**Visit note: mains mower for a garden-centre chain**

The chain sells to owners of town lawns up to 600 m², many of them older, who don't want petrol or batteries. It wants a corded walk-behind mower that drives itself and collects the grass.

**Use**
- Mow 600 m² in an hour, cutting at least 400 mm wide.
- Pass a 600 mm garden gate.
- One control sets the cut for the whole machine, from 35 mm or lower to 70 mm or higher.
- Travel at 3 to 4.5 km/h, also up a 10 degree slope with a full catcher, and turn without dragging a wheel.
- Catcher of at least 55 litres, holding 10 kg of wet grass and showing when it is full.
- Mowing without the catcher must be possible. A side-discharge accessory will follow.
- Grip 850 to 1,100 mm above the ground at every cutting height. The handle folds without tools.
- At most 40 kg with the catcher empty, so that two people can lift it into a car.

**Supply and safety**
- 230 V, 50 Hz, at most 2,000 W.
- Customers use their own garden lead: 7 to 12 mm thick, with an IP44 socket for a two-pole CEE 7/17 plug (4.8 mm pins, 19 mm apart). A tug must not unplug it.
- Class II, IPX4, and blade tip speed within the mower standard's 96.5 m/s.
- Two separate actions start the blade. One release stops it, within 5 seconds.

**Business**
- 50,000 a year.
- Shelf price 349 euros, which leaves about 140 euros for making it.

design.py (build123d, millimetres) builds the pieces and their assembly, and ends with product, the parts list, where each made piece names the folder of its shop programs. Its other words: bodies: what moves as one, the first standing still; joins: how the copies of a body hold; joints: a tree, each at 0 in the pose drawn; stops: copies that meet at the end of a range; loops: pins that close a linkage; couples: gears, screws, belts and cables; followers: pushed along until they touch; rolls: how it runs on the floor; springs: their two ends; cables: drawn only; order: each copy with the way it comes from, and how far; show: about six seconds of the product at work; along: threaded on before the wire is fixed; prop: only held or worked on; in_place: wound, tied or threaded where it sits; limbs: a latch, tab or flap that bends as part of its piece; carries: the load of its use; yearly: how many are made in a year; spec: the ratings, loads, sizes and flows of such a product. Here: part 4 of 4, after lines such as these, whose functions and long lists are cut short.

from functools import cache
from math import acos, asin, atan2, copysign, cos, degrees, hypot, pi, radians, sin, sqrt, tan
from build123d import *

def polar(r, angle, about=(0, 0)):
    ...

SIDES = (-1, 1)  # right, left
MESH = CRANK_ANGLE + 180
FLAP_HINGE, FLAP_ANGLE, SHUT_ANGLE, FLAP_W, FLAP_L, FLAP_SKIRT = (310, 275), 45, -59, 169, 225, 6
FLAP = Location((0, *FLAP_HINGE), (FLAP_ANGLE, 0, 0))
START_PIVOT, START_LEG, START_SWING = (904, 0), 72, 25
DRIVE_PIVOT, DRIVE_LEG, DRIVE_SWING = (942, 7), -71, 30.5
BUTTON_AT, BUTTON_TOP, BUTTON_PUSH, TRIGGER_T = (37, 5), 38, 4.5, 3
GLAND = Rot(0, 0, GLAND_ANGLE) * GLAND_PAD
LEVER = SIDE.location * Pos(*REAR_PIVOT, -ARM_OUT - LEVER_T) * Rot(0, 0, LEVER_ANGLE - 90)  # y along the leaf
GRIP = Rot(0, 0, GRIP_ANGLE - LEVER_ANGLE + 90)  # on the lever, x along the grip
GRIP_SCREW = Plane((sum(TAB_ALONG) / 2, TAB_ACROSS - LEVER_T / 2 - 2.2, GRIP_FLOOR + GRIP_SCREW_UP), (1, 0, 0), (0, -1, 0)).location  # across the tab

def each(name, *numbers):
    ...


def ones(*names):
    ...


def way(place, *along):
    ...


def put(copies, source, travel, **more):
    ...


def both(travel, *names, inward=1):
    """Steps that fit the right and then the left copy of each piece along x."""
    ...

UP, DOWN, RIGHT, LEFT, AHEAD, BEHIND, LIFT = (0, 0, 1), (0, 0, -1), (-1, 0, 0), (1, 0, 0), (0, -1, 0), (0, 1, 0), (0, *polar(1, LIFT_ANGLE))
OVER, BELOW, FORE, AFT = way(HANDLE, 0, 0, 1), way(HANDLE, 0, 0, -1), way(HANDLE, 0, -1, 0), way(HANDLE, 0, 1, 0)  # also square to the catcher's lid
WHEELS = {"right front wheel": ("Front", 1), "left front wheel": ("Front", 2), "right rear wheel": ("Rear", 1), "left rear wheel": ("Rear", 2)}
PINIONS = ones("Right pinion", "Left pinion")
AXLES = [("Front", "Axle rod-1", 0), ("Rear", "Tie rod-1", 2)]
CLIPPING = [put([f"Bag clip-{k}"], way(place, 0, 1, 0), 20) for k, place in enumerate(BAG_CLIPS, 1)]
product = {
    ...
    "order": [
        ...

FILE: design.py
        {"group": "seat", "steps": [{"put": ["Motor seat-1"]}, put(each("Seat sleeve", *range(1, 9)), UP, 25)]},
        {"group": "motor", "steps": [{"put": ["Motor-1", "Motor shaft-1"]}, put(["@seat"], DOWN, 130), *[put(each(name, 1, 2, 3, 4), DOWN, 35) for name in ("Motor washer", "Motor bolt")]]},
        put(["Seat floor-1"], UP, 20), put(["@motor"], UP, 280), *[put(each(name, 1, 2, 3, 4), source, 25) for name, source in (("Seat bolt", DOWN), ("Seat washer", UP), ("Seat nut", UP))], put(["Key-1"], LEFT, 15), put(["Pulley-1"], DOWN, 130),

        {"group": "gearbox", "steps": [{"put": ones("Gearbox", "Gearbox pulley", "Clutch lever", "Cross shaft")}, put(["Adjuster nut-1"], AHEAD, 40), put(["Cable adjuster-1"], AHEAD, 40)]},
        {"group": "drive", "steps": [{"put": ["Rear base-1"]}, put(["Tension washer-1"], UP, 20), put(["Tension screw-1"], UP, 65), put(["Tension nut-1"], DOWN, 60),
                                     put(["@gearbox"], DOWN, 130), *[put([copy], DOWN, 45) for copy in ones("Belt spring", "Spring washer", "Tension lock nut")]]},
        put(["@drive"], BEHIND, 270), put(["Tower screw-1"], UP, 25), *both(20, "Base screw"), *both(15, "Base nut", inward=-1),
        {"put": ["Belt-1"], "in_place": "threaded"},  # through the tower's window and over both pulleys, with the gearbox rocked forward against its spring
        put(["Belt cover-1"], DOWN, 230), put(each("Belt cover nut", 1, 2, 3), DOWN, 15),
        *[put([copy], DOWN, 90) for copy in ones("Blade carrier", "Blade", "Blade washer", "Blade bolt")],

        *[{"group": f"{end} axle", "steps": [{"put": [rod]}, *both(75, "Spring lug") * (end == "Front"), *both(20, f"{end} arm"), put([f"Stub axle-{n + 1}"], RIGHT, 20), put([f"Stub axle-{n + 2}"], LEFT, 20), *[put(each("Lever stud", 1, 2), LEFT, 20)] * (end == "Rear")]}
          for end, rod, n in AXLES],
        put(each("Axle seat", 1, 2), UP, 40), put(["@Front axle"], UP, 40), put(each("Clamp plate", 1, 2), UP, 20), put(each("Axle seat screw", 1, 2, 3, 4), DOWN, 50), put(each("Axle seat nut", 1, 2, 3, 4), UP, 15),
        put(each("Lift spring", 1, 2), UP, 60), put(each("Cover spacer", 1, 2), UP, 70), put(["Front cover-1"], UP, 150), put(each("Cover screw", 1, 2), DOWN, 90),
        *both(70, "Spacer ring"), put(["@Rear axle"], BEHIND, 300), *both(70, "Bush"), put(each("Shaft clip", 1, 2), AHEAD, 16),
        {"group": "lever", "steps": [{"put": ["Height lever-1"]}, put(["Detent pin-1"], LEFT, 25), put(["Lever nut-3"], RIGHT, 15), put(["Lever grip-1"], RIGHT, 45),
                                     put(["Grip nut-1"], LEFT, 60), put(["Grip screw-1"], way(LEVER * GRIP * GRIP_SCREW, 0, 0, 1), 40)]},
        put(["@lever"], RIGHT, 90), put(each("Lever nut", 1, 2), RIGHT, 20),
        put(["Height link-1"], LEFT, 80), put(each("Link pin", 1, 2), LEFT, 20), put(each("Link clip", 1, 2), AHEAD, 12),
        {"group": "cover", "steps": [{"put": ["Motor cover-1"]}, put(["Cord gland-1"], way(GLAND, 0, 0, 1), 20), put(["Gland nut-1"], way(GLAND, 0, 0, -1), 15)]},
        {"group": "hood", "steps": [{"put": ["Lower hood-1"]}, put(["Upper hood-1"], UP, 110), put(each("Upper hood screw", 1, 2, 3, 4), DOWN, 125),
                                    put(["@cover"], DOWN, 30), put(each("Lower hood screw", 1, 2, 3, 4), DOWN, 100)]},
        put(["Fan-1"], UP, 30), put(["Fan clip-1"], RIGHT, 16), put(["@hood"], UP, 200), put(each("Motor cover screw", 1, 2, 3, 4), DOWN, 150),
        {"group": "bails", "steps": [{"put": ["Right bail plate-1"]}, put(["Start bail-1"], LEFT, 30), put(["Drive bail-1"], LEFT, 30), put(["Left bail plate-1"], LEFT, 30)]},
        {"group": "upper shell", "steps": [{"put": ["Upper shell-1"]}, put(["Button spring-1"], OVER, 25), put(["Button-1"], OVER, 45), put(["Lock disc-1"], BELOW, 15), put(["Disc screw-1"], BELOW, 20)]},
        {"group": "trigger", "steps": [{"put": ["Trigger-1"]}, {"put": ["Trigger spring-1"], "path": [[5.5 * v for v in AFT], [15 * v for v in OVER]]}]},
        {"group": "lower shell", "steps": [{"put": ["Lower shell-1"]}, put(["Switch-1", "Switch plunger-1"], OVER, 30), put(each("Switch screw", 1, 2), OVER, 35), put(["@trigger"], OVER, 25),
                                           put(["Inlet seal-1"], BELOW, 20), put(["Mains inlet-1"], BELOW, 25), put(each("Inlet screw", 1, 2), OVER, 35)]},
        {"group": "upper handle", "steps": [
            {"put": ["Upper handle-1"]}, {"put": ["Foam grip-1"], "along": "Upper handle-1"}, put(["@bails"], FORE, 600), put(["Cable anchor-1"], RIGHT, 30),
            put(["Pad screw-1"], RIGHT, 45), put(each("Pad screw", 2, 3), LEFT, 45), put(["Pad nut-1"], LEFT, 15), put(each("Pad nut", 2, 3), RIGHT, 15),
            put(["@lower shell"], BELOW, 60), put(["@upper shell"], OVER, 60), put([*each("Shell screw", 1, 2, 3, 4), "Tube screw-1"], BELOW, 45)]},
        {"group": "lower handle", "steps": [{"put": ["Lower handle-1"]}, put(each("Tube plug", 1, 2), FORE, 20), put(each("Foot seat", 1, 4), LEFT, 20), put(each("Foot seat", 2, 3), RIGHT, 20),
                                            *both(40, "Index pin", inward=-1), *both(30, "Index washer", "Index screw"), put(each("Cable clip", 1, 2), OVER, 35), *both(20, "Saddle")]},
        put(["@lower handle"], AFT, 200),  # its legs spring apart over the brackets until the index pins drop in, as when the user sets it
        put(["@upper handle"], AFT, 150),
        *both(20, "Handle stud"),  # clinched into the flats before coating; the legs spring apart to let them in
        *both(70, "Foot bolt", "Handle bolt", inward=-1),
        *[step for k, s in enumerate(SIDES * 2, 1) for step in ({"group": f"knob {k}", "steps": [{"put": [f"Knob-{k}"]}, put([f"Knob nut-{k}"], (s, 0, 0), 30)]}, put([f"@knob {k}"], (s, 0, 0), 40))],
        {"group": "bag frame", "steps": [{"put": ["Bag frame-1"]}, *both(20, "Bag stay")]},
        {"group": "bag", "steps": [{"put": ["Bag side-1"]}, put(["Bag floor-1"], DOWN, 30), put(["Bag back-1"], BEHIND, 30), put(["Bag side-2"], LEFT, 20), *both(20, "Piping"),
                                   put(["@bag frame"], OVER, 400),  # the clips are sewn on first, and snap over the frame with the bag
                                   *CLIPPING]},
        {"group": "catcher", "steps": [{"put": ["Catcher lid-1"]}, put(["Carry handle-1"], OVER, 60), put(each("Carry handle screw", 1, 2), BELOW, 25),
                                       put(["Fill indicator-1"], OVER, 20), put(["Indicator screw-1"], OVER, 20), put(["@bag"], BELOW, 90), put(each("Frame screw", 1, 2, 3, 4), BELOW, 25)]},
        put(["@catcher"], LIFT, 600),
        {"group": "flap", "steps": [{"put": ["Rear flap-1"]}, put(["Flap prop-1"], way(FLAP, 0, 0, -1), 30), put(["Prop ring-1", "Prop nut-1"], way(FLAP, 0, 0, -1), 20), put(["Prop screw-1"], LEFT, 80),
                                    put(["Flap spring-1"], way(FLAP, 0, *polar(-1, 38)), 90, turn=dict(at=(0, *FLAP_HINGE), axis=LEFT, angle=6))]},
        {"put": ["@flap"], "path": [way(FLAP, 0, 0, 36), [0, 0, 200]]}, put(["Flap rod-1"], LEFT, 370), put(["Flap nut-1"], RIGHT, 25),
        put(["Cross seat-1"], UP, 70), put(each("Cross seat screw", 1, 2), DOWN, 25),
        put(each("Shaft clip", 5, 6), AHEAD, 16), *both(75, "Pinion washer"),
        put(each("Drive pin", 1, 2), (0, *polar(1, MESH)), 25), *both(75, "Gear cover"), put(PINIONS[:1], RIGHT, 75), put(PINIONS[1:], LEFT, 75), put(each("Shaft clip", 3, 4), AHEAD, 16),
        *[{"group": name, "steps": [{"put": [f"{end} wheel-{k}"]}, {"put": [f"{end} tyre-{k}"], "in_place": "poured"}]} for name, (end, k) in WHEELS.items()],  # injected round the wheel
        *[put([f"@{name}"], (SIDES[k - 1], 0, 0), 80) for name, (_, k) in WHEELS.items()],
        *[put(each(name, k, k + 2), (s, 0, 0), 30) for name in ("Wheel washer", "Wheel nut") for k, s in enumerate(SIDES, 1)], *both(50, "Front cap", "Rear cap"),
    ],
    "show": [
        {"move": {"button": BUTTON_PUSH}, "seconds": 0.4}, {"move": {"start bail": START_SWING, "drive bail": DRIVE_SWING}, "seconds": 0.6},
        {"move": {"blade": 7200}, "seconds": 3, "steady": True}, {"move": {"start bail": 0, "drive bail": 0}, "seconds": 0.5}, {"move": {"button": 0}, "seconds": 0.2},
        {"move": {"door": 70, "flap": 40}, "seconds": 0.9}, {"move": {"door": 0, "flap": 0}, "seconds": 0.6},
    ],
    "carries": [{"on": ["Bag floor-1"], "newtons": 120}],  # a bag of wet grass
    "spec": {"volts": 230, "watts": 1800, "ip": 24, "grams": 34000, "loads": [{"joint": "cross shaft", "newton_metres": 3.2}]},  # at that torque the wheels spin on grass
}
